Fabricators of pressure vessels and tanks need to carry a submerged-arc welding head along and over a vessel that lies on turning rolls. They want a column and boom manipulator: it raises the head, moves it steadily along a straight seam, and swings clear for loading. It stands in a fabrication shop among grinding dust and flux, and is moved now and then by crane. One operator runs it.

The heads already exist. Each bolts on with four M16 bolts on a 130 x 230 mm rectangle, and one may hang at either end of the boom. The welding power source, up to 350 kg on a 700 x 900 mm footprint, has to ride on the machine.

| Need | Target or limit |
|---|---|
| Volume | 20 a year |
| Works cost | up to US$45,000 |
| Lift and reach strokes | 14 ft (4,267 mm) each |
| Boom centreline, lowest | 1.2 m above the floor or less |
| Payload | 454 kg at either boom end |
| Sag as the payload is hung on, full reach | up to 15 mm |
| Full lift | within 5.5 minutes |
| Weld travel | steady from 3 to 25 mm/s |
| Return travel | 50 mm/s or more |
| Swing | full circle; push of up to 250 N at the boom end |
| Held swing | against 400 N at the boom end |
| Stability, not anchored, payload hanging at full reach | restoring moment at least 1.3 times tipping moment |
| Drop if the lifting gear breaks | up to 50 mm |
| Height | up to 7.2 m |
| Floor space | up to 2.3 x 2.8 m |
| Mass, without head and power source | up to 6.5 t |
| Supply | 460 V, three phases, 2.4 kW |
| Control enclosure | NEMA 12 |

---

**Five metres of reach on a two-metre base**

The stroke is fixed, and the boom's supports take up room, so the head ends 5,310 mm from the mast axis. A boom of about 585 kg then has its centre at 2,285 mm. The moment at the axis is 4.45 kN x 5.31 m + 5.74 kN x 2.285 m = 36.8 kN m. Most of the structure follows from that figure.

Tipping comes first. With a base 1,900 mm wide the levelling feet stand 883 mm from the axis. I aim for 5,443 kg in all, so 4,858 kg without the boom. The restoring moment over the tipping moment is 4,858 x 883 / (454 x 4,427 + 585 x 1,402), about 1.5. A 1,600 mm base would put the feet at 733 mm and give 1.2, which fails. The other side of the base is 2,440 mm.

The base is a welded box 330 mm high, of 25 mm S235 plate. Eight 20 mm ribs run from a central well of 457 mm pipe to the walls. At twenty a year a casting would have to pay for a large pattern; laser-cut plate needs none.

One person has to swing the mast, so I leave out a slew motor. A metre-wide slewing ring would need a large flat face machined on the welded base as well as under the column. A kingpin in the well needs one bored seat and two stock taper roller bearings. Its root is 172 mm across with a 50 mm bore: 36.8 kN m / 496,000 mm³ = 74 MPa. The 12 mm fillet there about doubles it, to 150 MPa; 42CrMo4, quenched and tempered, yields at about 460 MPa in this size. The supply cable rises through the bore. A loose dog in a curved slot stops the mast at 182 degrees each way, which leaves a full turn and keeps the cable from winding up.

Two M24 screws pinch a fixed ring at 600 mm radius. With 8.3 kN each, two faces and a friction of 0.15, they hold 3.0 kN m; 400 N at the boom end makes 2.1. That pinch takes about 40 N m on the screw.

**Keeping the head up**

The boom is 12 x 8 in tube, 8 mm thick, with a 50 x 32 mm way along its top and another below. The ways double the tube's stiffness, to 202 million mm⁴. The payload bends this boom 4.7 mm. An 8 in square tube would give 10.6 mm, and the column adds 3.1 mm, which would leave almost nothing for bearings and base.

The column is a box of S355 plate, 510 x 305 mm, with a 16 mm face and 12 mm walls. A bought tube would be simpler, but I couldn't weld diaphragms inside it. Here the back plate goes on last.

For the guides I compare sliding pads with rollers. At full reach the boom presses 39 kN on its front support and 29 kN on its rear one. Pads at a friction of 0.1 would need 6.8 kN to move it, and would stick and slip at 3 mm/s. Rollers at 0.02 need about 1.4 kN. The column rollers, 860 mm apart in height, carry 36.8 / 0.86 = 43 kN. On 28 mm of contact under a 100 mm roller that is about 1,050 MPa, too much for structural steel. The ways are therefore 42CrMo4. They are welded on with stock, and are induction hardened and ground once the weldment is stress relieved and straight. Eccentric bushes set each main roller against its way, and cam followers guide both faces.

**Lifting it, and catching it**

Saddle, boom and payload weigh 1,494 kg, or 14.7 kN; I allow 18 kN with friction. A counterweight for saddle, boom and half the payload would add 1,267 kg and take the machine past 6.7 t, over the limit, to save on a small motor. So there is none.

Two ANSI 80 chains of 78 kN share the load, and their slack ends loop inside the column. A 1.5 hp brake motor drives the sprockets through a 900:1 double worm reducer: 6.1 N m x 900 x 0.32 / 0.0772 m = 22.8 kN, at 15.6 mm/s. The spring-applied brake gives 14 N m, over twice the motor's torque.

The chains pull on an equaliser, whose hanger pulls on a pawl and holds it clear. A 1,080 N spring starts to throw the pawl once the pull drops below 1,080 x 62.5 / 25 = 2.7 kN, and drives it fully home against up to 1.8 kN, as the spring eases. The empty boom and saddle still pull 10.2 kN, so it stays clear in use. The ratchet on the column has a 25 mm pitch.

**Travel slow enough to weld**

A long chain would stretch and jerk at weld speed, so the boom has a rack and a 26-tooth pinion of module 3. A 3/4 hp DC motor with a tachometer drives it through 125:1. It gives 3.05 N m x 125 x 0.6 / 0.039 m = 5.87 kN, which I rate at 5.8 kN, and 57 mm/s at full speed. The worm holds the boom at rest.

**What turns with the mast**

The power source rides on a platform behind the column, so the leads to the head don't cross the swing. With the source, platform and cabinet weigh about 620 kg, 0.73 m behind the bracket bolts; even if one of the two brackets carried it all, its worst M12 bolt would take about 7.8 kN. The cabinet stands at the platform's edge, with its cables entering from below and a gasket under the door. The saddle's cables hang free, and their slack drags on the deck as the mast turns, so they need a guide. The welding return runs between insulated posts, so that no bearing carries it.

Plates are laser cut and welded, the heaviest cut by plasma or flame. Pins, hub and sprockets are turned from bar. Motors, reducers, bearings, rollers, chains and switchgear are bought.

**Building and servicing it**

The base is welded and levelled, then takes kingpin, seal ring, lower bearing, hub and turntable. The finished column is bolted and dowelled on, then come the hoist on its cap and the platform with its cabinet. The saddle is closed in round the ways by bolted guide brackets, and the boom follows in the same way. The chains are joined to the saddle last. The reach drive unbolts from behind with the boom in place, the hoist guard lifts off upward, and the main rollers are set from the front.

**Check**

- Strokes: met, 4,267 mm each between switches. Lowest boom centre: met, 1,090 mm against 1,200.
- Head bolts: met at both ends. Payload: to be tested, because the boom's walls bend locally under the rollers; the 1.5 and 74 MPa above are for the end that reaches further.
- Sag: to be tested. Boom and column give 7.8 mm, which leaves 7.2 mm for saddle, bearings and base.
- Full lift: met, 4.5 minutes against 5.5. Return: met, 57 mm/s against 50. Steady weld travel: to be tested.
- Swing: full circle met. The push is estimated at 25 N for the bearings, to be tested with seal and preload. Holding: met, 3.0 against 2.1 kN m.
- Stability: met, about 1.5 against 1.3.
- Drop: to be tested with slack chains, where one pitch plus the pawl's swing should stay near 30 mm; missed if the hoist runs away while still pulling, until the second pawl is in.
- Height: met, 6.44 m against 7.2. Floor space: met by the base, 2.02 x 2.47 m over lashing ears and covers against 2.3 x 2.8; above it the platform sweeps a circle of 1.70 m radius. Mass: met, about 5.6 t against 6.5, a little over the aim.
- Power source: missed until it can be fed safely, though it rides on a platform of 1,700 x 1,030 mm. Its own mains cable has no path through the machine, and hangs free across the swing, where it can be caught and torn live. It must rise through the kingpin beside the supply cable, split into single cores, because one thick cable can't make the bend in the 75 mm between floor and pin; the room in the bore and the twist have to be worked out.
- Supply: not shown. I estimate 2.3 kW with both drives running, too near the 2.4 kW; it has to be worked out from the motors' data, and the drives interlocked if it is over. NEMA 12: to be tested.
- Dust: felt wipers sweep the ways and the rack's teeth face down; wear is to be tested.
- Moving by crane: not shown; how the tall machine hangs from the base's trunnions and lashing bars has to be worked out.
- Cost: not costed; it must be, against US$45,000, before release. Hand swing, stock bearings and cut plate serve it.

A snagged head is the main weakness. Another 3.2 kN at the head tips the loaded machine, and the hoist has 4.8 kN to spare at its rating, 16 kN at its peak. A load monitor stops it at 115% of rated-load power, about 2.7 kN over. The reach drive can push 5.8 kN, and 8.7 kN at its peak, at 5.4 m height, and only M20 floor anchors, for which the base has holes, guard against that. The monitor, too, trips only 0.5 kN short of tipping. So four anchors must hold the base down wherever the machine works. With the boom straight out over a long side, both drives' peaks pull (12.8 kN x 4.43 m + 8.7 kN x 5.4 m) / 1.69 m = 61 kN on the two far anchors, about 31 kN each. With the machine's weight and the hoist's 16 kN, each near levelling foot then takes about 68 kN, and it is rated at 55 kN. Across a corner both loads are higher; they have to be worked out there, and stronger feet chosen to suit. Each place needs a floor that bears them. Once anchored, the kingpin takes 36.8 + 16 x 5.31 + 8.7 x 5.2 = 167 kN m in such a snag, 337 MPa before its fillet; pin, bearings, column and boom have to be worked out for that, or the drives' peaks cut. The catch also needs the chains to go slack: a hoist that runs away while still pulling would not throw it. A second pawl, thrown by an overspeed governor, must catch that; its trip speed has to be worked out to keep the drop within 50 mm. Finally, the boom's ways stand 26 mm inside the middle of its back wall, so the tube bends locally under the rollers; I want that strain measured, and the wall thickened if it is too high.

**Still free to tip, run away or tear a cable**

The model that follows has neither the anchors with their stronger feet, the second pawl, the guide for the saddle's cables nor the mains cable's path through the kingpin. All four hold up its release.

design.py (build123d, millimetres) builds the pieces and their assembly, and ends with product, the parts list, where each made piece names the folder of its shop programs. Its other words: bodies: what moves as one, the first standing still; joins: how the copies of a body hold; joints: a tree, each at 0 in the pose drawn; stops: copies that meet at the end of a range; couples: gears, screws, belts and cables; followers: pushed along until they touch; springs: their two ends; cables: drawn only; order: each copy with the way it comes from, and how far; show: about six seconds of the product at work; pushed: stays until it is moved on; carries: the load of its use; yearly: how many are made in a year; spec: the ratings, loads, sizes and flows of such a product; drives: what moves each axis; tools: tool points with their payload; tolerances: datums, sizes and fits that matter, by piece. Part 1 of 5:

FILE: design.py
"""Column and boom welding manipulator, 14 ft lift x 14 ft reach, with a hand-turned mast on a box base.

The origin lies on the floor under the mast axis. The boom runs along +x, in front (-y) of the column.
"""

from math import acos, asin, atan2, cos, degrees, hypot, pi, radians, sin, sqrt, tan

from build123d import *


STROKE = 4267  # between the limit switches
OVERRUN = 15  # from each switch on to its hard stop
PAYLOAD_KG = 454

# Base
BASE_W, BASE_L, BASE_H = 1900, 2440, 330
FRAME_T = 25
SKIRT_Z, SKIRT_RELIEF = 12, 20
INNER_W, INNER_L = BASE_W - 2 * FRAME_T, BASE_L - 2 * FRAME_T
DECK_Z = BASE_H - FRAME_T
DECK_HOLE = 330
WELL_D, WELL_T, WELL_Z = 457, 12.7, 45  # 18 in pipe
RIB_T, RIB_HOLE = 20, 120
RIB_H = DECK_Z - WELL_Z
BELLY_D, BELLY_T = 1300, 12
JACK_W, JACK_L, JACK_T, JACK_Z, JACK_EDGE = 160, 100, 40, 40, 42
JACK_X, JACK_Y = INNER_W / 2 - JACK_EDGE, (INNER_L - JACK_L) / 2
HOLD_DOWN_X = -80  # from the levelling screw to the hole for an M20 floor anchor
PAD_D, PAD_RIM_T, PAD_T, PAD_NECK, PAD_SEAT, JACK_TOP, JACK_HEXAGON = 80, 6, 22, 16, 10, 125, 17  # swivel foot
JACK_THREAD = (PAD_T + 6, JACK_TOP - 15)
JACK_WINDOW = (170, 75)
BASE_VENT, BASE_VENT_D = (-185, 292), 16
COVER_X, COVER_Z, COVER_W, COVER_H, COVER_T = 810, 90, 250, 150, 8
COVER_SCREWS = [(x, z) for x in (-100, 100) for z in (-55, 55)]
INLET_Y, INLET_Z, INLET_D, INLET_BORE, INLET_PCD = -170, 230, 105, 70, 88
TRUNNION_Y, TRUNNION_Z, TRUNNION_D, TRUNNION_NECK, TRUNNION_SPIGOT = -665, 180, 160, 110, 100
TRUNNION_IN, TRUNNION_OUT, TRUNNION_CAP = 30, 35, 15
EAR_Y, EAR_Z, EAR_GAP, EAR_T, EAR_H, EAR_OUT, EAR_BAR = 465, 165, 180, 12, 220, 60, 32
BASE_STUD, LUG_T, LUG_L, INSULATOR_D, INSULATOR_H, INSULATOR_THREAD = (800, -640), 5, 60, 46, 45, 20  # welding return

# Slew bearing: a fixed hollow kingpin and a hub on two opposed taper roller bearings
SEAT_T = 39  # 40 plate, ground on both faces
SEAT_Z, SEAT_D, PILOT_D = 85, WELL_D - 2 * WELL_T - 0.3, 80
KINGPIN_FLANGE, KINGPIN_FLANGE_T, KINGPIN_PCD, KINGPIN_BOLTS, KINGPIN_BORE = 290, 36, 250, 16, 50
KINGPIN_ROOT, KINGPIN_FILLET, KINGPIN_TOP, KINGPIN_THREAD_L = 172, 12, 395, 31
MOUTH_D, MOUTH_L, MOUTH_WALL = 78, 70, 5.5  # as the end of 3 in conduit, to take its bush
LOWER_BEARING = dict(bore=170, outside=230, width=38, cup=30)  # ISO 355, 32934
UPPER_BEARING = dict(bore=130, outside=200, width=45, cup=34)  # ISO 355, 32026 X
LOWER_Z, UPPER_Z = 156, 323
SEAL_D, SEAL_OD, SEAL_W = 230, 260, 15  # DIN 3760
SEAL_RING_Z, SEAL_RING_FOOT, SEAL_RING_NECK, SEAL_RING_FACE = SEAT_Z + KINGPIN_FLANGE_T, 210, 15, 200
NUT_THREAD, NUT_OD, NUT_T = 125, 160, 21  # DIN 981 KM25
TAB_OD, TAB_T, TAB_W, TAB_REACH = 170, 2, 14, 5  # DIN 5406 MB25
TAB_SLOT_W, TAB_SLOT_DEPTH = 16, 7
HUB_D, HUB_Z, HUB_SPIGOT, HUB_SPIGOT_H, HUB_PCD, HUB_BOLTS = 290, 137, 216, 8, 252, 16

# Turntable and foot
FOOT_D, FOOT_TOP = 1300, 450
FOOT_T = 29.5  # 30 plate, ground square to the ways after welding
FOOT_Z = FOOT_TOP - FOOT_T
TABLE_D, TABLE_HOLE, TABLE_RECESS = 1070, 204, HUB_SPIGOT_H + 1
TABLE_T = 59  # 60 plate, ground on both faces
TABLE_Z = FOOT_Z - TABLE_T
FOOT_PCD, FOOT_BOLTS = 980, 16
FOOT_DOWELS = [(-400, 0), (400, 0)]  # reamed through foot and turntable together
FOOT_CABLE_Y, FOOT_CABLE_D, GROMMET_HOLE_Y = 62, 90, -20
SUPPLY_D, GROMMET_T, GROMMET_TIGHT = 14, 10, 1
NIPPLE_AT = (0, -95)

# Slew stop: a lug under the turntable drives a dog from end to end of a curved slot in the deck, which leaves the mast one full turn
DOG_R, DOG_ANGLE, DOG_SWING = 450, 157.5, 10
DOG_D, DOG_PLAY, DOG_HEAD_D, DOG_HEAD_T = 50, 1, 80, 27
STOP_LUG_L, STOP_LUG_W, STOP_LUG_H = 60, 40, 25
SLEW = round(180 + DOG_SWING - degrees(asin((DOG_HEAD_D + STOP_LUG_W) / 2 / DOG_R)), 1)

# Rotation locks: each screw pinches the ring in a jaw that floats up and down, so that the mast's nod neither loads nor eases it
RING_D, RING_T, RING_SPACER_T = 1400, 10, 25
RING_BORE, RING_SPACER_BORE = 1156, 1280
RING_TOP = BASE_H + RING_SPACER_T + RING_T
LOCK_R, LOCK_ANGLES = 600, (-35, 90)  # the second lock stands behind the column
JAW_T, JAW_BACK, JAW_THROAT, JAW_NOSE, JAW_PIN = 50, -60, -28, 30, -44  # outward from the screw
JAW_LIP, JAW_FLOAT, JAW_TOP, JAW_PIN_HOLE, LOCK_HOLE = 19, 3, 50, 16.2, 24.5
LOCK_TIP_D, LOCK_TIP_L, LOCK_TIP_OUT = 16, 18, 6
LOCK_THREAD_L, LOCK_NECK_L, LOCK_SCREW_L, LOCK_HEAD_D = 60, 36, 112, 36
EYE_D, EYE_BORE, EYE_T, EYE_RISE = 100, 46, 20, 47

# Column
COLUMN_W, COLUMN_D = 510, 305
FACE_T, WALL_T = 16, 12
CAP_TOP, CAP_T, CAP_W, CAP_FRONT, CAP_BACK = 6040, 25, 640, -50, 590
CAP_Z = CAP_TOP - CAP_T
COLUMN_H = CAP_Z - FOOT_TOP
CORE_W, CORE_D = COLUMN_W - 2 * WALL_T, COLUMN_D - FACE_T - WALL_T
DIAPHRAGM_T, DIAPHRAGM_Z, DIAPHRAGM_PITCH, DIAPHRAGMS = 10, 850, 940, 6
WAY_H, WAY_T = 50, 32
WAY_SOFT = WAY_H - 4  # only the edge, on which the yoke rollers run, is hardened
WAY_X = COLUMN_W / 2 + WAY_H
GUSSET_T, CAP_GUSSET, FOOT_GUSSET, FOOT_GUSSET_X = 12, (280, 280), (210, 330), 200
LADDER_W, LADDER_T, LADDER_Z, LADDERS = 60, 16, 1240, 2
LADDER_PITCH, LADDER_TEETH, NOTCH_DEPTH, NOTCH_FLOOR = 25, 86, 8, 9
LADDER_L = LADDER_TEETH * LADDER_PITCH
CONDUIT_D, CONDUIT_T, CONDUIT_Y, CONDUIT_Z = 26.9, 2.6, 270, 1750
CONDUIT_X = -(COLUMN_W + CONDUIT_D) / 2
CLIP_D, CLIP_T, CLIP_Z = 50, 20, (4270, 5800)
COLUMN_VENT, COLUMN_VENT_D = (225, 955), 30  # y and z on the left wall
COLUMN_GLAND = (100, 1500)  # x and z on the back
HATCH_Z, HATCH_W, HATCH_H, HATCH_LAP, HATCH_T = 640, 220, 180, 30, 5  # hand hole in the back
HATCH_SCREWS = [(a * (HATCH_W + HATCH_LAP) / 2, b * (HATCH_H + HATCH_LAP) / 2) for a in (-1, 1) for b in (-1, 1)]

# Saddle
SADDLE_Z, SADDLE_LOW = 3175, 1090
LIFT_DOWN = SADDLE_Z - SADDLE_LOW + OVERRUN
LIFT_UP = SADDLE_LOW + STROKE + OVERRUN - SADDLE_Z
SADDLE_W, SADDLE_H, SADDLE_T, SADDLE_BACK = 1250, 1020, 25, -20
SADDLE_FRONT = SADDLE_BACK - SADDLE_T
SADDLE_EAR_W, SADDLE_EAR_H = 1390, 600
SHELF_T, SHELF_D = 20, 115
SADDLE_GUSSET, SADDLE_RIB_T, SADDLE_RIB_H, SADDLE_RIB_D = (75, 170), 12, 740, 180
SADDLE_SLOT, SADDLE_SLOT_X, SADDLE_SLOT_Z = (70, 20), 540, 410
BOSS_D, BOSS_H, BOSS_SPIGOT = 100, 34, 80
BOSS_FRONT = SADDLE_FRONT - BOSS_H
BOSS_L = BOSS_H + SADDLE_T

# Rollers: one yoke roller on the edge of the way and a cam follower on each face of it
ROLLER_D, ROLLER_BORE, ROLLER_W = 100, 45, 32  # NUTR 45100
ECCENTRIC_D, THROW, COLLAR_AF, COLLAR_T = 58, 1.5, 70, 20
ECCENTRIC_L = BOSS_L - 2
STUD_HEAD_D, STUD_HEAD_T, STUD_THREAD_L = 60, 8, 33
STUD_L = ROLLER_W + COLLAR_T + ECCENTRIC_L
GREASE_HOLE, GREASE_GROOVE = 3, 5
CLAMP_D, CLAMP_T = 70, 20
FOLLOWER_D, FOLLOWER_W, FOLLOWER_COLLAR = 52, 24, 24  # NUKRE 52
FOLLOWER_Y = (WAY_T + FOLLOWER_D) / 2
GUIDE_GAP = 3
GUIDE_X = WAY_X + GUIDE_GAP
ANGLE_FOOT, ANGLE_LEG, ANGLE_T, ANGLE_L, ANGLE_HOLE_Z = 200, 80, 20, 150, 48
ANGLE_BOLTS, ANGLE_DOWEL = [(x, y) for x in (65, 175) for y in (-20, 20)], (120, 0)
BLOCK_T, BLOCK_L, BLOCK_X, BLOCK_BOLT = 25, 90, 645, 30
WIPER_T, WIPER_PLATE_T, WIPER_W, WIPER_IN, WIPER_OUT = 8, 3, 60, 35, 22
WIPER_SCREWS = [(12, -18), (12, 18)]
COLUMN_ROLLER_X, COLUMN_ROLLER_Z = WAY_X + ROLLER_D / 2, 430
GUIDE_REACH = SADDLE_H / 2 + ANGLE_LEG
FOOT_STOP_L, FOOT_STOP_Y = 680, -70
FOOT_STOP_H = SADDLE_Z - LIFT_DOWN - GUIDE_REACH - FOOT_TOP
TOP_STOP_W, TOP_STOP_D = 40, 30
TOP_STOP_H = CAP_Z - (SADDLE_Z + LIFT_UP + GUIDE_REACH)

# Boom: 12 x 8 in tube
BOOM_H, BOOM_W, BOOM_R = 305, 203, 14
BOOM_T = 8
BOOM_X, BOOM_BACK = -720, -85
BOOM_L = 6000  # the saw's longest, a little under the 20 ft length
BOOM_Y = BOOM_BACK - BOOM_W / 2
BOOM_WAY_L = 5930
BOOM_WAY_Y = BOSS_FRONT - COLLAR_T - ROLLER_W / 2
BOOM_WAY_Z = BOOM_H / 2 + WAY_H
BOOM_ROLLER_X, BOOM_ROLLER_Z = 546, BOOM_WAY_Z + ROLLER_D / 2
BLOCK_W = 2 * (SADDLE_FRONT - BOOM_WAY_Y)
BLOCK_Z = BOOM_WAY_Z + GUIDE_GAP
END_W, END_H, END_T, END_HOLE = 235, 335, 25, 125
HEAD_BOLTS = (130, 230)  # four M16 for the welding head
HAND_HOLE_X, HAND_HOLE_D = 5050, 114
HOOK_X, HOOK_D, HOOK_OUT, HOOK_L, HOOK_R, HOOK_TILT, HOOK_BOSS = 4230, 25, 60, 500, 45, 5, (70, 15)
REACH_OUT = 20
REACH_IN = STROKE + 2 * OVERRUN - REACH_OUT

# Reach drive
MODULE, PINION_TEETH, BACKLASH = 3, 26, 0.2
PINION_R, TOOTH_PITCH = MODULE * PINION_TEETH / 2, pi * MODULE
PINION_X, PINION_Z = -430, SADDLE_Z + 60
PINION_W, PINION_L, PINION_HUB, PINION_BORE, PINION_Y = 26, 50, 56, 30, -30
PINION_KEY_W, PINION_KEYWAY = 8, PINION_BORE / 2 + 3.3  # DIN 6885, 8 x 7
RACK_W, RACK_H, RACK_TEETH, RACKS, RACK_SCREWS, RACK_SCREW_Z, RACK_SINK = 30, 40, 160, 3, 6, 20, 9
RACK_L = RACK_TEETH * TOOTH_PITCH
RACK_X = PINION_X - 12 * TOOTH_PITCH
RACK_HOLES = [(k + 0.5) * RACK_L / RACK_SCREWS for k in range(RACK_SCREWS)]
REACH_PILOT, PINION_HOLE = 100, 92
MOUNT_W, MOUNT_T, MOUNT_EDGE, MOUNT_BOLT_Z = 170, 20, 18, (-90, 112)
MOUNT_BOLTS = [(x, z) for x in (-50, 50) for z in MOUNT_BOLT_Z]
REACH_BOLTS = [(x, z) for x in (-50, 50) for z in (-50, 50)]
REACH_WORM, REACH_HELICAL = 50, 2.5
REACH_MID, REACH_WORM_Z, REACH_INPUT_Z, REACH_FACE = 95, 63, 115, 150
REACH_MOTOR_D, REACH_MOTOR_L, TACHO_L = 145, 235, 50

# Stops and limit switches
STOP_L, STOP_H, STOP_T, STOP_Z, STOP_SCREW, STOP_SINK = 80, 50, 30, SADDLE_Z - 25, 22, 9
BOOM_STOPS = (-STOP_L - REACH_OUT, STOP_L + REACH_IN)
STRIKER_TOP, STRIKER_H, STRIKER_W, STRIKER_RAMP, STRIKER_SCREW, STRIKER_SINK = 80, 25, 25, 12, 18, 7
SWITCH_TRAVEL, SWITCH_TRIP = 8, 7  # a striker presses the plunger in by 5; it trips after 2, this far before the top of the ramp
STRIKER_LEAD = STRIKER_TOP / 2 + SWITCH_TRIP - OVERRUN
SWITCH_TIP, SWITCH_BUSH, SWITCH_SCREW, SWITCH_BODY, PLUNGER_D = 45, 20, 30, (42, 70), 12
REACH_SWITCH_X, REACH_SWITCH_Z = (-540, -420), SADDLE_Z - 85
REACH_STRIKERS = (REACH_SWITCH_X[0] - REACH_OUT - STRIKER_LEAD, REACH_SWITCH_X[1] + REACH_IN + STRIKER_LEAD)
LIFT_SWITCH_Y, LIFT_SWITCH_Z = 75, (SADDLE_Z - 290, SADDLE_Z - 180)
LIFT_STRIKERS = (LIFT_SWITCH_Z[0] - LIFT_DOWN - STRIKER_LEAD, LIFT_SWITCH_Z[1] + LIFT_UP + STRIKER_LEAD)
FINAL_SWITCH_Y, FINAL_LATE = 130, 8  # the final limits trip this far beyond the working ones
FINAL_STRIKERS = (LIFT_STRIKERS[0] - FINAL_LATE, LIFT_STRIKERS[1] + FINAL_LATE)
COLUMN_STRIKERS = [(y, z) for y, heights in ((LIFT_SWITCH_Y, LIFT_STRIKERS), (FINAL_SWITCH_Y, FINAL_STRIKERS)) for z in heights]
RIB_SWITCHES = [(y, z) for y in (LIFT_SWITCH_Y, FINAL_SWITCH_Y) for z in LIFT_SWITCH_Z]
JUNCTION_X, JUNCTION_Z, JUNCTION, JUNCTION_LUG = -510, SADDLE_Z - 400, (120, 100, 70), 70

# Chains: ANSI 80
CHAIN_PITCH, CHAIN_ROLLER, CHAIN_INNER, CHAIN_PLATE, CHAIN_PLATE_T, CHAIN_PIN = 25.4, 15.88, 15.88, 24, 3.2, 7.94
CHAIN_X, CHAIN_Y, DEAD_END_Y = 32, -95, 215
CHAIN_END_L = 4 * CHAIN_PITCH
SPROCKET_TEETH, SPROCKET_D, SPROCKET_T, SPROCKET_HUB, SPROCKET_L = 19, 167, 14.5, 85, 46
SPROCKET_R = CHAIN_PITCH / 2 / sin(pi / SPROCKET_TEETH)
SPROCKET_SEAT, SPROCKET_SEAT_ANGLE, SPROCKET_FLANK = 8.05, 132, 45  # tooth gap to ISO 606
TOOTH_CHAMFER_W, TOOTH_CHAMFER_H = 3.2, CHAIN_PITCH / 2  # leads the chain's plates past each side of a tooth, ANSI B29.1
WRAP_LINKS = 10

# Safety catch and chain hanger; u runs back and v up from the pawl's pivot
PIVOT_Y, PIVOT_Z = -70, SADDLE_Z + 305
PAWL_T, PAWL_GAP, PAWL_BUSH, PAWL_BUSH_L, PAWL_SEAT = 39, 44, 26, 42, 5  # 40 plate, ground on both faces; the bush keeps it off the cheeks
PULL_U, PULL_V = CHAIN_Y - PIVOT_Y, 58
HEEL_U = SADDLE_FRONT - PIVOT_Y
NOSE_U, NOSE_V, NOSE_W, NOSE_H = 51, -150, 41, 4
NOTCH_U = -PIVOT_Y - LADDER_T + NOTCH_DEPTH
PAWL_SWING = degrees(atan2(-NOSE_V, NOSE_U) - acos(NOTCH_U / hypot(NOSE_U, NOSE_V)))
PAWL_WINDOW = (NOSE_V - 8, 42)
CHEEK_T, CHEEK_FRONT, CHEEK_FOOT, CHEEK_TOP = 16, -48, -85, 24
BRIDGE_T, BRIDGE_H, BRIDGE_POCKET = 12, 45, 4
SPRING_V, SPRING_D, SPRING_WIRE, SPRING_FREE, SPRING_COILS = CHEEK_FOOT + BRIDGE_H / 2, 32, 5, 72, 6  # 1080 N: it throws the pawl against 1.8 kN of chain pull
SPRING_L = BRIDGE_POCKET - CHEEK_FRONT
PIN_D, PIN_HEAD_D, PIN_HEAD_T, PIN_THREAD_L = 20, 30, 6, 24
PIN_FLATS = 24  # across the head, for the spanner that holds the pin against its lock nut
PIN_GRIP = PAWL_GAP + 2 * CHEEK_T
HANGER_W, HANGER_T, HANGER_FOOT, HANGER_TOP, HANGER_LUG_H = 130, 10, 36, 250, 60
HANGER_GAP = PIN_GRIP - 2 * HANGER_T
EQUALISER_V, EQUALISER_L, EQUALISER_W, EQUALISER_H = 175, 130, 50, 40
TILT_STOP, TILT_GAP = 16, 2.5  # the equaliser rocks no further than its spherical washers follow
SWIVEL_D, SWIVEL_R, SWIVEL_BORE, SWIVEL_T, SWIVEL_SEAT_BORE, SWIVEL_SEAT_T = 30, 22, 17, 5.3, 19, 6.2  # DIN 6319 C and D, for M16
SWIVEL_H = 8.6
SWIVEL_CENTRE = SWIVEL_H - SWIVEL_T + sqrt(SWIVEL_R**2 - (SWIVEL_BORE / 2) ** 2)
ANCHOR_SHANK, ANCHOR_HEAD_D, ANCHOR_HEAD_L, ANCHOR_TONGUE, ANCHOR_PIN, ANCHOR_FLAT = 85, 26, 43, 22, 30, 14
ANCHOR_PLAY = 0.8  # between its shoulder and the equaliser, for it to swivel
ANCHOR_Z = PIVOT_Z + EQUALISER_V + EQUALISER_H / 2 + ANCHOR_PLAY

# Hoist head
HEAD_LEFT, HEAD_RIGHT, HEAD_FRONT, HEAD_BACK, HEAD_H = -110, 490, -150, 250, 400
HEAD_EAVES, HEAD_RIDGE = 256, 70
GUARD_T, SOLE_T = 3, 20
SOLE_TOP = CAP_TOP + SOLE_T
SOLE_FRONT, SOLE_BACK = HEAD_FRONT + GUARD_T, HEAD_BACK - GUARD_T
SOLE_BOLTS = [(x, y) for x in (-71, 71, 145) for y in (135, 215)] + [(255, 215)]
CHAIN_SLOT_W = 104
HOIST_CHEEK_T, HOIST_CHEEK_H = 20, 230
HOIST_GAP = -2 * (HEAD_LEFT + HOIST_CHEEK_T)
SHAFT_Y, SHAFT_Z = CHAIN_Y + SPROCKET_R, CAP_TOP + 150
SHAFT_D, SHAFT_END_D, SHAFT_LEFT, SHAFT_STEP, SHAFT_RIGHT = 50, 45, -168, 193, 355
KEY_W, KEY_H, KEY_SINK = 14, 9, 5.5  # DIN 6885
HUB_KEYWAY, SPACER_KEYWAY_W = SHAFT_D / 2 + KEY_H - KEY_SINK + 0.3, 16
SPROCKET_KEY_L, REDUCER_KEY_L = 140, 125
BEARING_SQUARE, BEARING_BOLTS, BEARING_T = 143, 111, 16  # UCF210
KEEPER_D, KEEPER_R, KEEPER_ANGLES = 20, 107, (0, 55, 125)
GUARD_SCREWS = [(x, z) for x in (HEAD_LEFT + HOIST_CHEEK_T / 2, -HEAD_LEFT - HOIST_CHEEK_T / 2) for z in (70, 210)] + [(440, SOLE_T / 2)]
HOIST_X, HOIST_WORM, HOIST_PRIMARY = 275, 30, 30
TORQUE_Y, TORQUE_RISE, TORQUE_EYE, TORQUE_BUSH, TORQUE_X = 215, 45, 60, 45, (28, 72)  # the reducer's torque arm and its rubber bush
TORQUE_LUG_W, TORQUE_LUG_T = 70, 25
HOLLOW_L = 164
FEELER_W, FEELER_TRAVEL, FEELER_BODY, FEELER_H, FEELER_SCREWS = 30, 4, (36, 100), 26, (66, 90)  # chain switch, back from the chain's edge
SHOE_L, SHOE_FLAT, SHOE_T, SHOE_RAMP = 44, 30, 8, 4  # the switch's shoe spans more than a link
FEELER_Y, FEELER_LEAD_X = CHAIN_Y + CHAIN_PLATE / 2, 72
HOIST_WORM_Y, HOIST_INPUT_X, HOIST_INPUT_Z, HOIST_FACE = 127, 66, 145, 295
HOIST_MOTOR_D, HOIST_MOTOR_L, BRAKE_L = 180, 270, 100
C_FACE_D, C_FACE_PILOT, C_FACE_PCD, C_FACE_BOLT, C_FACE_BOLT_L = 168, 114.3, 149.2, 9.53, 25.4  # NEMA 56C and 145TC, bolts 3/8-16 UNC
CAP_EARTH = (150, 427)
MOTOR_RPM = 1750

# Platform for the welding power source
PLATFORM_W, PLATFORM_FRONT, PLATFORM_BACK, PLATFORM_TOP = 1700, 440, 1470, 1355
PLATFORM_H, PLATFORM_TAIL_H, PLATFORM_T, FLOOR_T = 230, 190, 10, 5
FLOOR_Z = PLATFORM_TOP - FLOOR_T
JOIST_HOLE_Y, JOIST_HOLE_Z, JOIST_HOLE_D = 930, 1250, 90
BRACKET_T, BRACKET_FRONT, BRACKET_Z, BRACKET_H = 12, 160, 1090, 360
BRACKET_BOLTS = [(y, BRACKET_Z + z) for y in (190, 260) for z in (40, 180, 320)]
SHIM_T = 3
BRACKET_X = COLUMN_W / 2 + SHIM_T
COIL_X, COIL_Z, COIL_HOOK_D, COIL_HOOK_OUT, COIL_HOOK_L, COIL_HOOK_R = 760, 1145, 12, 100, 60, 20
COIL_W, COIL_H, COIL_TURNS = 280, 640, 5
PLATFORM_STUD = (-770, 490)  # welding return
POST, POST_T, POST_CAP_T, TALL_POST_TOP = 64, 8, 3, 2900
POST_X, POST_Y = (PLATFORM_W - POST) / 2, PLATFORM_FRONT + POST / 2
PENDANT, PENDANT_Z, PENDANT_LOOP = (70, 90, 310), 2080, 20
PEG_Z, PEG_OUT = PENDANT_Z + PENDANT[2] + PENDANT_LOOP + 4, 50

# Control cabinet; u runs back, v up and w out from the middle of its back
CABINET_W, CABINET_H, CABINET_D, CABINET_T = 510, 610, 228, 2
CABINET_Z, CABINET_BOLT_U, CABINET_BOLT_V = 1620, 213, 220
CABINET_Y = POST_Y + CABINET_BOLT_U
CABINET_BOLTS = [(u, v) for u in (-CABINET_BOLT_U, CABINET_BOLT_U) for v in (-CABINET_BOLT_V, CABINET_BOLT_V)]
CABINET_RIM, CABINET_RIM_T, GASKET_T, DOOR_T, DOOR_LIP = 25, 6, 3, 2, 16
DOOR_W = CABINET_D + CABINET_RIM_T + GASKET_T - 1  # the gasket is squeezed by a third
DOOR_EDGE, DOOR_PITCH_U, DOOR_PITCH_V = 14, 160, 240
DOOR_SCREWS = [place for s in (-1, 1) for k in (-1, 0, 1) for place in ((s * (CABINET_W / 2 - DOOR_EDGE), k * DOOR_PITCH_V), (k * DOOR_PITCH_U, s * (CABINET_H / 2 - DOOR_EDGE)))]
HINGE_OUT, HINGE_V, HINGE_EYE, HINGE_T, HINGE_PIN, HINGE_FOOT = 17, 220, 18, 6, 8, (-36, -20)  # on the rear wall
PANEL_W, PANEL_H, PANEL_T, PANEL_GAP, SPACER_D = 454, 550, 5, 8, 16
PANEL_TOP = CABINET_T + PANEL_GAP + PANEL_T
RAIL_L, RAIL_H, RAIL_SCREW = 200, 7.5, 90  # EN 60715 top hat, 35 wide
RAILS = [(105, 190), (-105, 190), (110, -150)]
PHASE_RELAY, FUSES, MAIN_CONTACTOR, CONTROL_FUSES, LOAD_MONITOR = (190, 190), (150, 190), (95, 190), (52, 190), (20, 190)
REVERSER, OVERLOAD, SUPPLY_24 = (-55, 190), (-125, 190), (-170, 190)
TRANSFORMER, TRANSFORMER_FEET = (110, 10), [(u, v) for u in (-55, 55) for v in (-58, 58)]
DRIVE, DRIVE_FEET = (-95, 20), [(u, v) for u in (-75, 75) for v in (-45, 45)]
BOARD, BOARD_W, BOARD_H, BOARD_T, STANDOFF_L = (-105, -135), 190, 90, 1.6, 10
BOARD_HOLES = [(u, v) for u in (-90, 0, 90) for v in (-40, 40)]
BOARD_PLUGS = dict(supply=(-86, 12), pendant=(-45, -36), switches=(45, -36), stop=(-72, 36), contactors=(-42, 36), drive=(30, 36), weld=(70, 36))
PLUG_TOP = 10.3
EARTH_STUD, EARTH_WASHER_T, EARTH_LUG_T, EARTH_LUG_L = (10, -235), 0.6, 1, 20
DOOR_EARTH, SHELL_EARTH = (150, -240), (35, 90)  # u, v on the door and u, w on the gland plate
CABINET_GLANDS = dict(pendant=(-170, 150), switches=(-90, 150), reach=(60, 150), hoist=(120, 150), supply=(180, 150))  # u, w
ISOLATOR, STOP_BUTTON = (130, 160), (225, 160)  # v, w on the rear wall

# Metric threads: pitch, clearance hole, counterbore; hexagon across flats, bolt head and nut height
PITCH = {3: 0.5, 4: 0.7, 5: 0.8, 6: 1, 8: 1.25, 10: 1.5, 12: 1.75, 14: 2, 16: 2, 20: 2.5, 24: 3}
CLEAR = {3: 3.4, 4: 4.5, 5: 5.5, 6: 6.6, 8: 9, 10: 11, 12: 13.5, 14: 15.5, 16: 17.5, 20: 22}
SINK = {6: 11, 8: 15, 10: 18, 16: 26, 20: 33}
HEXAGON = {5: (8, 3.5, 4.7), 8: (13, 5.3, 6.8), C_FACE_BOLT: (14.3, 6, 8.3), 12: (18, 7.5, 10.8), 14: (21, 8.8, 12.8), 16: (24, 10, 14.8), 20: (30, 12.5, 18), 24: (36, 15, 21.5)}
DRILL_POINT = tan(radians(31))
RELIEF_W, RELIEF_DEPTH = 3, 0.4  # run-out for the grinding wheel
EDGE_BREAK = 0.5  # at 45 degrees, on cut edges that lie open to the hand

# Where a piece's own z axis points
UP, DOWN, FRONT, BACK = Rot(0, 0, 0), Rot(180, 0, 0), Rot(90, 0, 0), Rot(-90, 0, 0)
RIGHT = Plane.YZ.location
LEFT = Rot(0, 0, 180) * RIGHT
SIDES = (-1, 1)
CORNERS = [(a, b) for a in SIDES for b in SIDES]
ON_FLOOR = (Align.CENTER, Align.CENTER, Align.MIN)
ON_EDGE = (Align.CENTER, Align.MIN)
CUT = Mode.SUBTRACT


def polar(r, angle):
    return r * cos(radians(angle)), r * sin(radians(angle))


def bolt_circle(pcd, count, start=0):
    return [polar(pcd / 2, start + 360 * k / count) for k in range(count)]


def outline(points, plane=Plane.XY, radius=0):
    """A closed sketch through points, with its corners rounded."""
    with BuildSketch(plane) as sketch:
        with BuildLine():
            Polyline(*points, close=True)
        make_face()
        if radius:
            fillet(sketch.vertices(), radius)
    return sketch.sketch


def turn(profile, mode=Mode.ADD):
    """Revolves a half section of (radius, z) about z."""
    revolve(outline(profile, Plane.XZ), Axis.Z, mode=mode)


def block(x, y, z, mode=Mode.ADD):
    """A box between two values on each axis."""
    with Locations((sum(x) / 2, sum(y) / 2, sum(z) / 2)):
        Box(abs(x[1] - x[0]), abs(y[1] - y[0]), abs(z[1] - z[0]), mode=mode)


def rod(d, x, y, z, mode=Mode.ADD):
    """A cylinder along the axis for which two values are given."""
    ends = [[v[k] if isinstance(v, tuple) else v for v in (x, y, z)] for k in (0, 1)]
    along = Vector(*ends[1]) - Vector(*ends[0])
    with Locations(Plane(origin=ends[0], z_dir=along)):
        Cylinder(d / 2, along.length, align=ON_FLOOR, mode=mode)


def holes(d, places):
    with Locations(*places):
        Hole(d / 2)


def counterbored(size, depth, places):
    with Locations(*places):
        CounterBoreHole(CLEAR[size] / 2, SINK[size] / 2, depth)


def blind_hole(steps):
    """The room of a hole from z = 0 downward: (diameter, depth) steps, ending in the drill's point."""
    profile, top = [(0, 0)], 0
    for d, depth in steps:
        profile += [(d / 2, -top), (d / 2, -depth)]
        top = depth
    with BuildPart() as room:
        turn([*profile, (0, -top - steps[-1][0] / 2 * DRILL_POINT)])
    return room.part


def tapped(size, depth, places):
    """Blind tapped holes, drilled three pitches deeper than the thread."""
    room = blind_hole([(size, depth), (size - PITCH[size], depth + 3 * PITCH[size])])
    with Locations(*places):
        add(room, mode=CUT)


def plate(width, height, thickness, radius=0):
    """A rectangular plate, centred on z and lying on z = 0."""
    with BuildSketch() as sketch:
        RectangleRounded(width, height, radius) if radius else Rectangle(width, height)
    extrude(sketch.sketch, amount=thickness)


def ring(outside, bore, thickness):
    Cylinder(outside / 2, thickness, align=ON_FLOOR)
    Hole(bore / 2)


def lead_in(bore, z, size, at=(0, 0)):
    """Chamfers the mouth of a bore at that height; a negative size is for a mouth that faces down."""
    with Locations((*at, z)):
        Cone(bore / 2 + abs(size), bore / 2, abs(size), align=ON_FLOOR, rotation=(180 if size > 0 else 0, 0, 0), mode=CUT)


def relief(d, z, way, depth=RELIEF_DEPTH, width=RELIEF_W):
    """A groove in that diameter, from the shoulder at z upward (1) or downward (-1); a negative depth is for a bore."""
    air = d / 2 + (1 if depth > 0 else -1)
    turn([(d / 2 - depth, z), (air, z), (air, z + way * width), (d / 2 - depth, z + way * width)], CUT)


def break_ends(part, size):
    """Chamfers the round edges on both end faces."""
    rims = part.edges().filter_by(GeomType.CIRCLE).group_by(Axis.Z)
    chamfer(rims[0] + rims[-1], size)


def edges_at(part, *heights):
    """The edges that lie in a plate's faces at these heights."""
    return [edge for z in heights for edge in part.edges().filter_by_position(Axis.Z, z - 0.01, z + 0.01)]


# ---------------------------------------------------------------- base

def make_deck():
    with BuildPart() as part:
        plate(INNER_W, INNER_L, FRAME_T)
        Hole(DECK_HOLE / 2)
        holes(12, [BASE_STUD])
        with BuildSketch():  # slot for the stop dog
            with BuildLine():
                track = CenterArc((0, 0), DOG_R, DOG_ANGLE - DOG_SWING, 2 * DOG_SWING)
            SlotArc(track, DOG_D + DOG_PLAY)
        extrude(amount=FRAME_T, mode=CUT)
    return part.part


def side_wall(outside):
    """Its edges are broken round the outer face, which lies at that z, and along the foot of the inner one."""
    with BuildPart() as part:
        block((-BASE_L / 2, BASE_L / 2), (SKIRT_Z, BASE_H), (0, FRAME_T))
        chamfer(edges_at(part, outside) + [edge for edge in edges_at(part, FRAME_T - outside) if edge.center().Y < BASE_H / 2], EDGE_BREAK)
        holes(TRUNNION_SPIGOT + 1, [(TRUNNION_Y, TRUNNION_Z)])
    return part.part


def make_base_side():
    return side_wall(FRAME_T)


def make_inlet_side():
    with BuildPart() as part:
        add(side_wall(0))
        with Locations((INLET_Y, INLET_Z)):
            Hole(INLET_BORE / 2)
            holes(5, bolt_circle(INLET_PCD, 4, 45))
    return part.part


def make_base_end():
    relief = COVER_X - COVER_W / 2
    with BuildPart() as part:
        block((-INNER_W / 2, INNER_W / 2), (SKIRT_Z, BASE_H), (0, FRAME_T))
        block((-relief, relief), (SKIRT_Z, SKIRT_Z + SKIRT_RELIEF), (0, FRAME_T), CUT)
        lower = [edge for edge in edges_at(part, 0, FRAME_T) if edge.center().Y < BASE_H / 2]
        chamfer(lower + [max(edges_at(part, FRAME_T), key=lambda edge: edge.center().Y)], EDGE_BREAK)
        with BuildSketch():  # spanner windows for the levelling screws
            with Locations(*[(s * COVER_X, JACK_Z + JACK_T) for s in SIDES]):
                RectangleRounded(*JACK_WINDOW, 15, align=ON_EDGE)
        extrude(amount=FRAME_T, mode=CUT)
        holes(BASE_VENT_D, [BASE_VENT])
        holes(8, [(s * COVER_X + x, COVER_Z + z) for s in SIDES for x, z in COVER_SCREWS])
    return part.part


def make_jack_cover():
    with BuildPart() as part:
        plate(COVER_W, COVER_H, COVER_T, 6)
        holes(CLEAR[8], COVER_SCREWS)
    return part.part


def make_jack_block():
    """The origin is on the levelling screw; +x lies against the base's side."""
    with BuildPart() as part:
        block((JACK_EDGE - JACK_W, JACK_EDGE), (-JACK_L / 2, JACK_L / 2), (0, JACK_T))
        Hole(24 / 2)
        holes(CLEAR[20], [(HOLD_DOWN_X, 0)])
    return part.part


def make_well():
    with BuildPart() as part:
        ring(WELL_D, WELL_D - 2 * WELL_T, RIB_H)
    return part.part


def make_belly_plate():
    with BuildPart() as part:
        ring(BELLY_D, SEAT_D - 30, BELLY_T)
        break_ends(part, EDGE_BREAK)
    return part.part


def base_rib(reach):
    length = reach - WELL_D / 2
    with BuildPart() as part:
        block((0, length), (0, RIB_H), (0, RIB_T))
        holes(RIB_HOLE, [(length * 0.7, RIB_H / 2)])
        rims = edges_at(part, 0, RIB_T)
        chamfer([edge for edge in rims if edge.center().Y < 1 or edge.geom_type == GeomType.CIRCLE], EDGE_BREAK)
    return part.part


def make_cross_rib():
    return base_rib(INNER_W / 2)


def make_long_rib():
    return base_rib(INNER_L / 2)


def make_diagonal_rib():
    return base_rib(INNER_W / 2 * sqrt(2) - RIB_T / 2)


def make_kingpin_seat():
    with BuildPart() as part:
        ring(SEAT_D, PILOT_D, SEAT_T)
        lead_in(PILOT_D, SEAT_T, 1)
        holes(20, bolt_circle(KINGPIN_PCD, KINGPIN_BOLTS))
    return part.part


def make_lock_ring():
    with BuildPart() as part:
        ring(RING_D, RING_BORE, RING_T)
        chamfer(edges_at(part, RING_T) + [min(edges_at(part, 0), key=lambda edge: edge.radius)], EDGE_BREAK)
    return part.part


def make_ring_spacer():
    """Lifts the lock ring, for the jaws to reach under it."""
    with BuildPart() as part:
        ring(RING_D, RING_SPACER_BORE, RING_SPACER_T)
    return part.part


def make_trunnion():
    spigot, neck, cap = TRUNNION_SPIGOT / 2, TRUNNION_NECK / 2, TRUNNION_D / 2
    with BuildPart() as part:
        turn([(0, -TRUNNION_IN), (spigot - 2, -TRUNNION_IN), (spigot, 2 - TRUNNION_IN), (spigot, 0), (neck, 0), (neck, TRUNNION_OUT - TRUNNION_CAP), (cap, TRUNNION_OUT - TRUNNION_CAP),
              (cap, TRUNNION_OUT - 4), (cap - 4, TRUNNION_OUT), (0, TRUNNION_OUT)])
    return part.part


def make_lashing_ear():
    with BuildPart() as part:
        extrude(outline([(0, -EAR_H / 2), (EAR_OUT, -EAR_H / 2 + 40), (EAR_OUT, EAR_H / 2 - 40), (0, EAR_H / 2)]), amount=EAR_T, dir=(0, 0, 1))
        holes(EAR_BAR + 0.3, [(EAR_OUT / 2 + 3, 0)])
    return part.part


def make_lashing_bar():
    with BuildPart() as part:
        Cylinder(EAR_BAR / 2, EAR_GAP + 2 * EAR_T + 12, align=ON_FLOOR)
    return part.part


# ---------------------------------------------------------------- slew bearing and locks

def make_kingpin():
    """z = 0 is the underside of the flange. The lower seat is m6 and the upper j6, for its cone to be set; the pilot is 0.04 under its bore.
    Where the mast bends it most it has no groove or shoulder, only the fillet under the seal ring."""
    flange, pilot, bore, mouth = KINGPIN_FLANGE / 2, PILOT_D / 2 - 0.02, KINGPIN_BORE / 2, MOUTH_D / 2
    root, lower, upper, thread = KINGPIN_ROOT / 2, LOWER_BEARING["bore"] / 2 + 0.02, UPPER_BEARING["bore"] / 2 + 0.005, NUT_THREAD / 2
    lower_seat, waist = LOWER_Z - 4 - SEAT_Z, LOWER_Z + LOWER_BEARING["width"] + 4 - SEAT_Z
    upper_seat, step, top = UPPER_Z - 10 - SEAT_Z, KINGPIN_TOP - KINGPIN_THREAD_L - SEAT_Z, KINGPIN_TOP - SEAT_Z
    with BuildPart() as part:
        turn([(bore, -10), (pilot - 1, -10), (pilot, -9), (pilot, 0), (flange - 1, 0), (flange, 1), (flange, KINGPIN_FLANGE_T - 1), (flange - 1, KINGPIN_FLANGE_T),
              (root, KINGPIN_FLANGE_T), (root, lower_seat - 6), (lower, lower_seat), (lower, waist), (upper, upper_seat), (upper, step - 1), (upper - 1, step),
              (thread, step), (thread, top - 2), (thread - 2, top), (mouth + 1, top), (mouth, top - 1), (mouth, top - MOUTH_L), (bore, top - MOUTH_L - (mouth - bore))])
        fillet(part.edges().filter_by(GeomType.CIRCLE).filter_by(lambda edge: abs(edge.radius - root) < 0.01).sort_by(Axis.Z)[0], KINGPIN_FILLET)
        holes(CLEAR[20], bolt_circle(KINGPIN_PCD, KINGPIN_BOLTS))
        with BuildSketch(Plane.YZ.offset(thread - TAB_SLOT_DEPTH)):  # slot for the washer's tab
            with Locations((0, top)):
                SlotOverall(2 * (top - step + 4), TAB_SLOT_W, rotation=90)
        extrude(amount=2 * TAB_SLOT_DEPTH, mode=CUT)
    return part.part


def make_seal_ring():
    """It bridges the kingpin's fillet and carries the lower cone. Its land is wider than the cone's rollers, so that the seal passes over them."""
    bore, foot, land, face, top = KINGPIN_ROOT / 2 + 0.05, SEAL_RING_FOOT / 2, SEAL_D / 2, SEAL_RING_FACE / 2, LOWER_Z - SEAL_RING_Z
    with BuildPart() as part:
        turn([(bore + KINGPIN_FILLET, 0), (foot, 0), (foot, SEAL_RING_NECK), (land, SEAL_RING_NECK), (land, top - 5), (land - 2, top - 2), (face, top - 2), (face, top), (bore, top), (bore, KINGPIN_FILLET)])
    return part.part


def make_hub():
    """z = 0 is the lower face. The cups sit 0.05 tight against shoulders that clear the cones."""
    outside, spigot, seal = HUB_D / 2, HUB_SPIGOT / 2 - 0.07, SEAL_OD / 2
    lower, upper = LOWER_BEARING["outside"] / 2 - 0.025, UPPER_BEARING["outside"] / 2 - 0.025
    lower_stop, upper_stop, face = LOWER_Z + LOWER_BEARING["width"] - HUB_Z, UPPER_Z - HUB_Z, TABLE_Z - HUB_Z
    top = face + HUB_SPIGOT_H
    with BuildPart() as part:
        turn([(seal + 1, 0), (outside - 2, 0), (outside, 2), (outside, face - 1), (outside - 1, face), (spigot, face), (spigot, top - 1), (spigot - 1, top),
              (upper + 1, top), (upper, top - 1), (upper, upper_stop), (upper - 8, upper_stop), (upper - 8, lower_stop + 30), (lower - 8, lower_stop + 10), (lower - 8, lower_stop),
              (lower, lower_stop), (lower, SEAL_W + 3), (lower + 3, SEAL_W), (seal, SEAL_W), (seal, 1)])
        relief(2 * lower, lower_stop, -1, -RELIEF_DEPTH)
        relief(2 * upper, upper_stop, 1, -RELIEF_DEPTH)
        tapped(16, 32, [(x, y, face) for x, y in bolt_circle(HUB_PCD, HUB_BOLTS)])
    return part.part


def make_turntable():
    with BuildPart() as part:
        ring(TABLE_D, TABLE_HOLE, TABLE_T)
        rod(HUB_SPIGOT, 0, 0, (0, TABLE_RECESS), CUT)
        lead_in(HUB_SPIGOT, 0, -1)
        counterbored(16, 17, [(x, y, TABLE_T) for x, y in bolt_circle(HUB_PCD, HUB_BOLTS)])
        holes(20, bolt_circle(FOOT_PCD, FOOT_BOLTS, 180 / FOOT_BOLTS))
        holes(16, FOOT_DOWELS)
    return part.part


def make_stop_lug():
    with BuildPart() as part:
        plate(STOP_LUG_L, STOP_LUG_W, STOP_LUG_H)
    return part.part


def make_stop_dog():
    """z = 0 slides on the deck. It is loose in its slot, and captive under the turntable."""
    shank, head = DOG_D / 2, DOG_HEAD_D / 2
    with BuildPart() as part:
        turn([(0, -FRAME_T), (shank - 1, -FRAME_T), (shank, 1 - FRAME_T), (shank, 0), (head, 0), (head, DOG_HEAD_T - 1), (head - 1, DOG_HEAD_T), (0, DOG_HEAD_T)])
    return part.part


def make_foot():
    with BuildPart() as part:
        Cylinder(FOOT_D / 2, FOOT_T, align=ON_FLOOR)
        break_ends(part, EDGE_BREAK)
        holes(FOOT_CABLE_D, [(0, FOOT_CABLE_Y)])
        holes(CLEAR[20], bolt_circle(FOOT_PCD, FOOT_BOLTS, 180 / FOOT_BOLTS))
        holes(16, FOOT_DOWELS + [polar(LOCK_R + JAW_PIN, a) for a in LOCK_ANGLES])
        holes(LOCK_HOLE, [polar(LOCK_R, a) for a in LOCK_ANGLES])
        holes(10, [NIPPLE_AT])
    return part.part


def make_kingpin_grommet():
    """Keeps the supply cable off the edge of the bore, and floor dust out of the bearings."""
    with BuildPart() as part:
        ring(KINGPIN_BORE + GROMMET_TIGHT, SUPPLY_D, GROMMET_T)
    return part.part


def make_foot_grommet():
    """Keeps what falls from the chains out of the bearings. The supply cable passes it at a slant, and is free to twist in it."""
    with BuildPart() as part:
        Cylinder((FOOT_CABLE_D + GROMMET_TIGHT) / 2, GROMMET_T, align=ON_FLOOR)
        holes(SUPPLY_D + 8, [(0, GROMMET_HOLE_Y)])
    return part.part


def make_lock_jaw():
    """x runs outward from the screw, and y up from the top of the ring. It slides on a pin in the foot; released, it rides on its upper lip."""
    low, pin = -RING_T - JAW_LIP, blind_hole([(JAW_PIN_HOLE, 32)])
    with BuildPart() as part:
        extrude(outline([(JAW_BACK, low), (JAW_NOSE, low), (JAW_NOSE, -RING_T), (JAW_THROAT, -RING_T), (JAW_THROAT, JAW_FLOAT), (JAW_NOSE, JAW_FLOAT), (JAW_NOSE, JAW_TOP), (JAW_BACK, JAW_TOP)], radius=4), amount=JAW_T, dir=(0, 0, 1))
        rod(24, 0, (0, JAW_TOP), JAW_T / 2, CUT)
        with Locations(Pos(JAW_PIN, JAW_TOP, JAW_T / 2) * BACK):
            add(pin, mode=CUT)
    return part.part


def make_lock_screw():
    """M24, with a seat for the bronze tip. It is tightened with a bar through its eye."""
    head, socket = LOCK_HEAD_D / 2, LOCK_TIP_L - LOCK_TIP_OUT
    with BuildPart() as part:
        turn([(0, socket), (LOCK_TIP_D / 2, socket), (LOCK_TIP_D / 2, 0), (10, 0), (12, 2), (12, LOCK_THREAD_L + LOCK_NECK_L), (head, LOCK_THREAD_L + LOCK_NECK_L), (head, LOCK_SCREW_L - 1), (head - 1, LOCK_SCREW_L), (0, LOCK_SCREW_L)])
    return part.part


def make_lock_eye():
    with BuildPart() as part:
        ring(EYE_D, EYE_BORE, EYE_T)
        block((-EYE_D / 2, EYE_D / 2), (-EYE_D / 2, -EYE_RISE), (0, EYE_T), CUT)
    return part.part


def make_lock_tip():
    with BuildPart() as part:
        Cylinder(LOCK_TIP_D / 2 + 0.025, LOCK_TIP_L, align=ON_FLOOR)
        break_ends(part, 0.5)
    return part.part


# ---------------------------------------------------------------- column

def make_column_face():
    with BuildPart() as part:
        block((-COLUMN_W / 2, COLUMN_W / 2), (0, COLUMN_H), (0, FACE_T))
    return part.part


def make_column_back():
    with BuildPart() as part:
        block((-COLUMN_W / 2, COLUMN_W / 2), (0, COLUMN_H), (0, WALL_T))
        with BuildSketch():  # hand hole, for threading and inspecting the supply cable
            with Locations((0, HATCH_Z - FOOT_TOP)):
                RectangleRounded(HATCH_W, HATCH_H, 40)
        extrude(amount=WALL_T, mode=CUT)
        hand_hole = [edge for edge in edges_at(part, 0, WALL_T) if edge.length < HATCH_W]
        chamfer(hand_hole + [edge for edge in edges_at(part, 0) if edge.length > COLUMN_H / 2], EDGE_BREAK)
        holes(20, [(COLUMN_GLAND[0], COLUMN_GLAND[1] - FOOT_TOP)])
        holes(8, [(x, HATCH_Z - FOOT_TOP + z) for x, z in HATCH_SCREWS])
    return part.part


def make_column_cover():
    with BuildPart() as part:
        plate(HATCH_W + 2 * HATCH_LAP, HATCH_H + 2 * HATCH_LAP, HATCH_T, HATCH_LAP / 2)
        holes(CLEAR[8], HATCH_SCREWS)
    return part.part


def make_column_right():
    with BuildPart() as part:
        block((FACE_T, FACE_T + CORE_D), (0, COLUMN_H), (0, WALL_T))
        holes(12, [(y, z - FOOT_TOP) for y, z in BRACKET_BOLTS])
    return part.part


def make_column_left():
    with BuildPart() as part:
        add(make_column_right())
        holes(6, [(y, z + s * STRIKER_SCREW - FOOT_TOP) for y, z in COLUMN_STRIKERS for s in SIDES])
        holes(COLUMN_VENT_D, [(COLUMN_VENT[0], COLUMN_VENT[1] - FOOT_TOP)])
    return part.part

def make_diaphragm():
    """Open in the middle for the slack chains and the supply cable."""
    with BuildPart() as part:
        plate(CORE_W, CORE_D, DIAPHRAGM_T)
        chamfer(part.edges().filter_by(Axis.Z), 15)
        with BuildSketch():
            RectangleRounded(280, CORE_D - 44, 40)
        extrude(amount=DIAPHRAGM_T, mode=CUT)
    return part.part


def way(length):
    """It is welded on with stock, in a jig that holds the gauge. The weldment is stress relieved and straightened to 0.3; both its ways are then induction hardened on the edge, and ground in one setting."""
    with BuildPart() as part:
        block((0, WAY_H), (-WAY_T / 2, WAY_T / 2), (0, length))
    return part.part


def make_column_way():
    return way(COLUMN_H)


def make_ladder():
    """The ratchet for the safety pawl, along x, which points up. Each tooth has a ramp below and a square ledge above; lengths butt at the foot of a ramp."""
    floor, ledge = LADDER_T - NOTCH_DEPTH, LADDER_PITCH - NOTCH_FLOOR
    tooth = [(NOTCH_DEPTH, LADDER_T), (ledge - EDGE_BREAK, LADDER_T), (ledge, LADDER_T - EDGE_BREAK), (ledge, floor), (LADDER_PITCH, floor)]
    flank = [(LADDER_W / 2, 0), (LADDER_W / 2, LADDER_T - EDGE_BREAK), (LADDER_W / 2 - EDGE_BREAK, LADDER_T)]
    teeth = [(k * LADDER_PITCH + x, z) for k in range(LADDER_TEETH) for x, z in tooth]
    with BuildPart() as part:
        extrude(outline([(0, 0), (0, floor), *teeth, (LADDER_L, 0)], Plane.XZ), amount=LADDER_W / 2, both=True)
        extrude(outline(flank + [(-y, z) for y, z in flank[::-1]], Plane.YZ), amount=LADDER_L, dir=(1, 0, 0), mode=Mode.INTERSECT)
    return part.part


def make_cap():
    with BuildPart() as part:
        with BuildSketch():
            with Locations((0, CAP_FRONT)):
                Rectangle(CAP_W, CAP_BACK - CAP_FRONT, align=ON_EDGE)
            with Locations((0, FACE_T + 20)):
                RectangleRounded(CHAIN_SLOT_W, DEAD_END_Y - FACE_T + 5, 8, align=ON_EDGE, mode=CUT)
        extrude(amount=CAP_T)
        chamfer([edge for edge in edges_at(part, 0, CAP_T) if edge.length > CAP_W / 2], EDGE_BREAK)
        holes(16, SOLE_BOLTS)
        holes(20, [(CONDUIT_X, CONDUIT_Y)])
        tapped(5, 10, [(*CAP_EARTH, CAP_T)])
    return part.part


def gusset(length, height, thickness):
    with BuildPart() as part:
        extrude(outline([(0, 0), (length, 0), (length, 20), (20, height), (0, height)]), amount=thickness, dir=(0, 0, 1))
        chamfer([edge for edge in edges_at(part, 0, thickness) if min(edge.center().X, edge.center().Y) > 1], EDGE_BREAK)
    return part.part


def make_cap_gusset():
    return gusset(*CAP_GUSSET, GUSSET_T)


def make_foot_gusset():
    return gusset(*FOOT_GUSSET, GUSSET_T)


def make_foot_stop():
    with BuildPart() as part:
        block((-FOOT_STOP_L / 2, FOOT_STOP_L / 2), (0, FOOT_STOP_H), (0, FOOT_STOP_H))
    return part.part


def make_top_stop():
    with BuildPart() as part:
        plate(TOP_STOP_W, TOP_STOP_D, TOP_STOP_H)
    return part.part


def make_conduit():
    with BuildPart() as part:
        ring(CONDUIT_D, CONDUIT_D - 2 * CONDUIT_T, CAP_Z - CONDUIT_Z)
    return part.part


def make_conduit_clip():
    """+x lies against the column."""
    with BuildPart() as part:
        with BuildSketch():
            for width, mode in ((CLIP_D, Mode.ADD), (CONDUIT_D + 0.6, CUT)):
                with Locations((CONDUIT_D / 2, 0)):
                    SlotCenterToCenter(CONDUIT_D, width, mode=mode)
        extrude(amount=CLIP_T)
        block((CONDUIT_D / 2, 2 * CLIP_D), (-CLIP_D, CLIP_D), (0, CLIP_T), CUT)
    return part.part


# ---------------------------------------------------------------- hoist

def make_hoist_sole():
    with BuildPart() as part:
        block((HEAD_LEFT, HEAD_RIGHT - GUARD_T - 1), (SOLE_FRONT, SOLE_BACK), (0, SOLE_T))
        with BuildSketch():
            with Locations((0, CHAIN_Y), (0, CHAIN_Y + 2 * SPROCKET_R)):
                RectangleRounded(CHAIN_SLOT_W + 16, 50, 10)
            with Locations((HOIST_X, -95)):  # vents
                with GridLocations(44, 0, 3, 1):
                    SlotOverall(70, 22, rotation=90)
        extrude(amount=SOLE_T, mode=CUT)
        chamfer(edges_at(part, 0, SOLE_T), EDGE_BREAK)
        holes(CLEAR[16], SOLE_BOLTS + [(s * CHAIN_X, DEAD_END_Y) for s in SIDES])
        holes(6, [(s * CHAIN_X, FEELER_Y + y) for s in SIDES for y in FEELER_SCREWS])
        x, z = GUARD_SCREWS[-1]
        tapped(8, 16, [Pos(x, SOLE_FRONT, z) * FRONT, Pos(x, SOLE_BACK, z) * BACK])
    return part.part


def make_hoist_cheek():
    with BuildPart() as part:
        block((SOLE_FRONT, SOLE_BACK), (0, HOIST_CHEEK_H), (0, HOIST_CHEEK_T))
        chamfer([edge for edge in edges_at(part, 0, HOIST_CHEEK_T) if edge.center().Y > 1], EDGE_BREAK)
        with Locations((SHAFT_Y, SHAFT_Z - SOLE_TOP)):
            Hole(SHAFT_D / 2 + 8)
            holes(14, [(a * BEARING_BOLTS / 2, b * BEARING_BOLTS / 2) for a, b in CORNERS])
        for _, z in GUARD_SCREWS[:2]:
            tapped(8, 16, [Pos(SOLE_FRONT, z - SOLE_T, HOIST_CHEEK_T / 2) * LEFT, Pos(SOLE_BACK, z - SOLE_T, HOIST_CHEEK_T / 2) * RIGHT])
    return part.part


def make_torque_lug():
    """The reducer hangs on the hoist shaft, and only its torque arm is tied to this lug."""
    with BuildPart() as part:
        with BuildSketch():
            Circle(TORQUE_LUG_W / 2)
            Rectangle(TORQUE_LUG_W, TORQUE_RISE, align=(Align.CENTER, Align.MAX))
        extrude(amount=TORQUE_LUG_T)
        Hole(20 / 2)
    return part.part


def make_chain_keeper():
    with BuildPart() as part:
        Cylinder(KEEPER_D / 2, HOIST_GAP, align=ON_FLOOR)
    return part.part


def make_hoist_shaft():
    """Along z, with its keyways on +x."""
    body, end = SHAFT_D / 2 - 0.015, SHAFT_END_D / 2 - 0.015
    with BuildPart() as part:
        turn([(0, SHAFT_LEFT), (body - 1, SHAFT_LEFT), (body, SHAFT_LEFT + 1), (body, SHAFT_STEP - 1), (body - 1, SHAFT_STEP), (end, SHAFT_STEP), (end, SHAFT_RIGHT - 1), (end - 1, SHAFT_RIGHT), (0, SHAFT_RIGHT)])
        relief(2 * end, SHAFT_STEP, 1)
        tapped(20, STUD_THREAD_L, [(0, 0, SHAFT_RIGHT)])
        for d, middle, length in ((SHAFT_D, 0, SPROCKET_KEY_L), (SHAFT_END_D, HOIST_X, REDUCER_KEY_L)):
            with BuildSketch(Plane.YZ.offset(d / 2 - KEY_SINK)):
                with Locations((0, middle)):
                    SlotOverall(length, KEY_W, rotation=90)
            extrude(amount=KEY_H, mode=CUT)
    return part.part


def sprocket_gap():
    """One tooth gap on +x: the seat of a roller, and two flanks that are tangent to it."""
    flank, out = SPROCKET_FLANK, SPROCKET_D / 2 + 1.5
    root, centre = [Vector(SPROCKET_R, 0) + Vector(*polar(r, 180 - SPROCKET_SEAT_ANGLE / 2)) for r in (SPROCKET_SEAT, SPROCKET_SEAT + flank)]
    tip = Vector(*polar(out, degrees(atan2(centre.Y, centre.X) - acos((out**2 + centre.length**2 - flank**2) / (2 * out * centre.length)))))
    with BuildSketch() as gap:
        with BuildLine():
            RadiusArc((tip.X, -tip.Y), (root.X, -root.Y), -flank)
            ThreePointArc((root.X, -root.Y), (SPROCKET_R - SPROCKET_SEAT, 0), root)
            RadiusArc(root, tip, -flank)
            Line(tip, (tip.X, -tip.Y))
        make_face()
    return gap.sketch
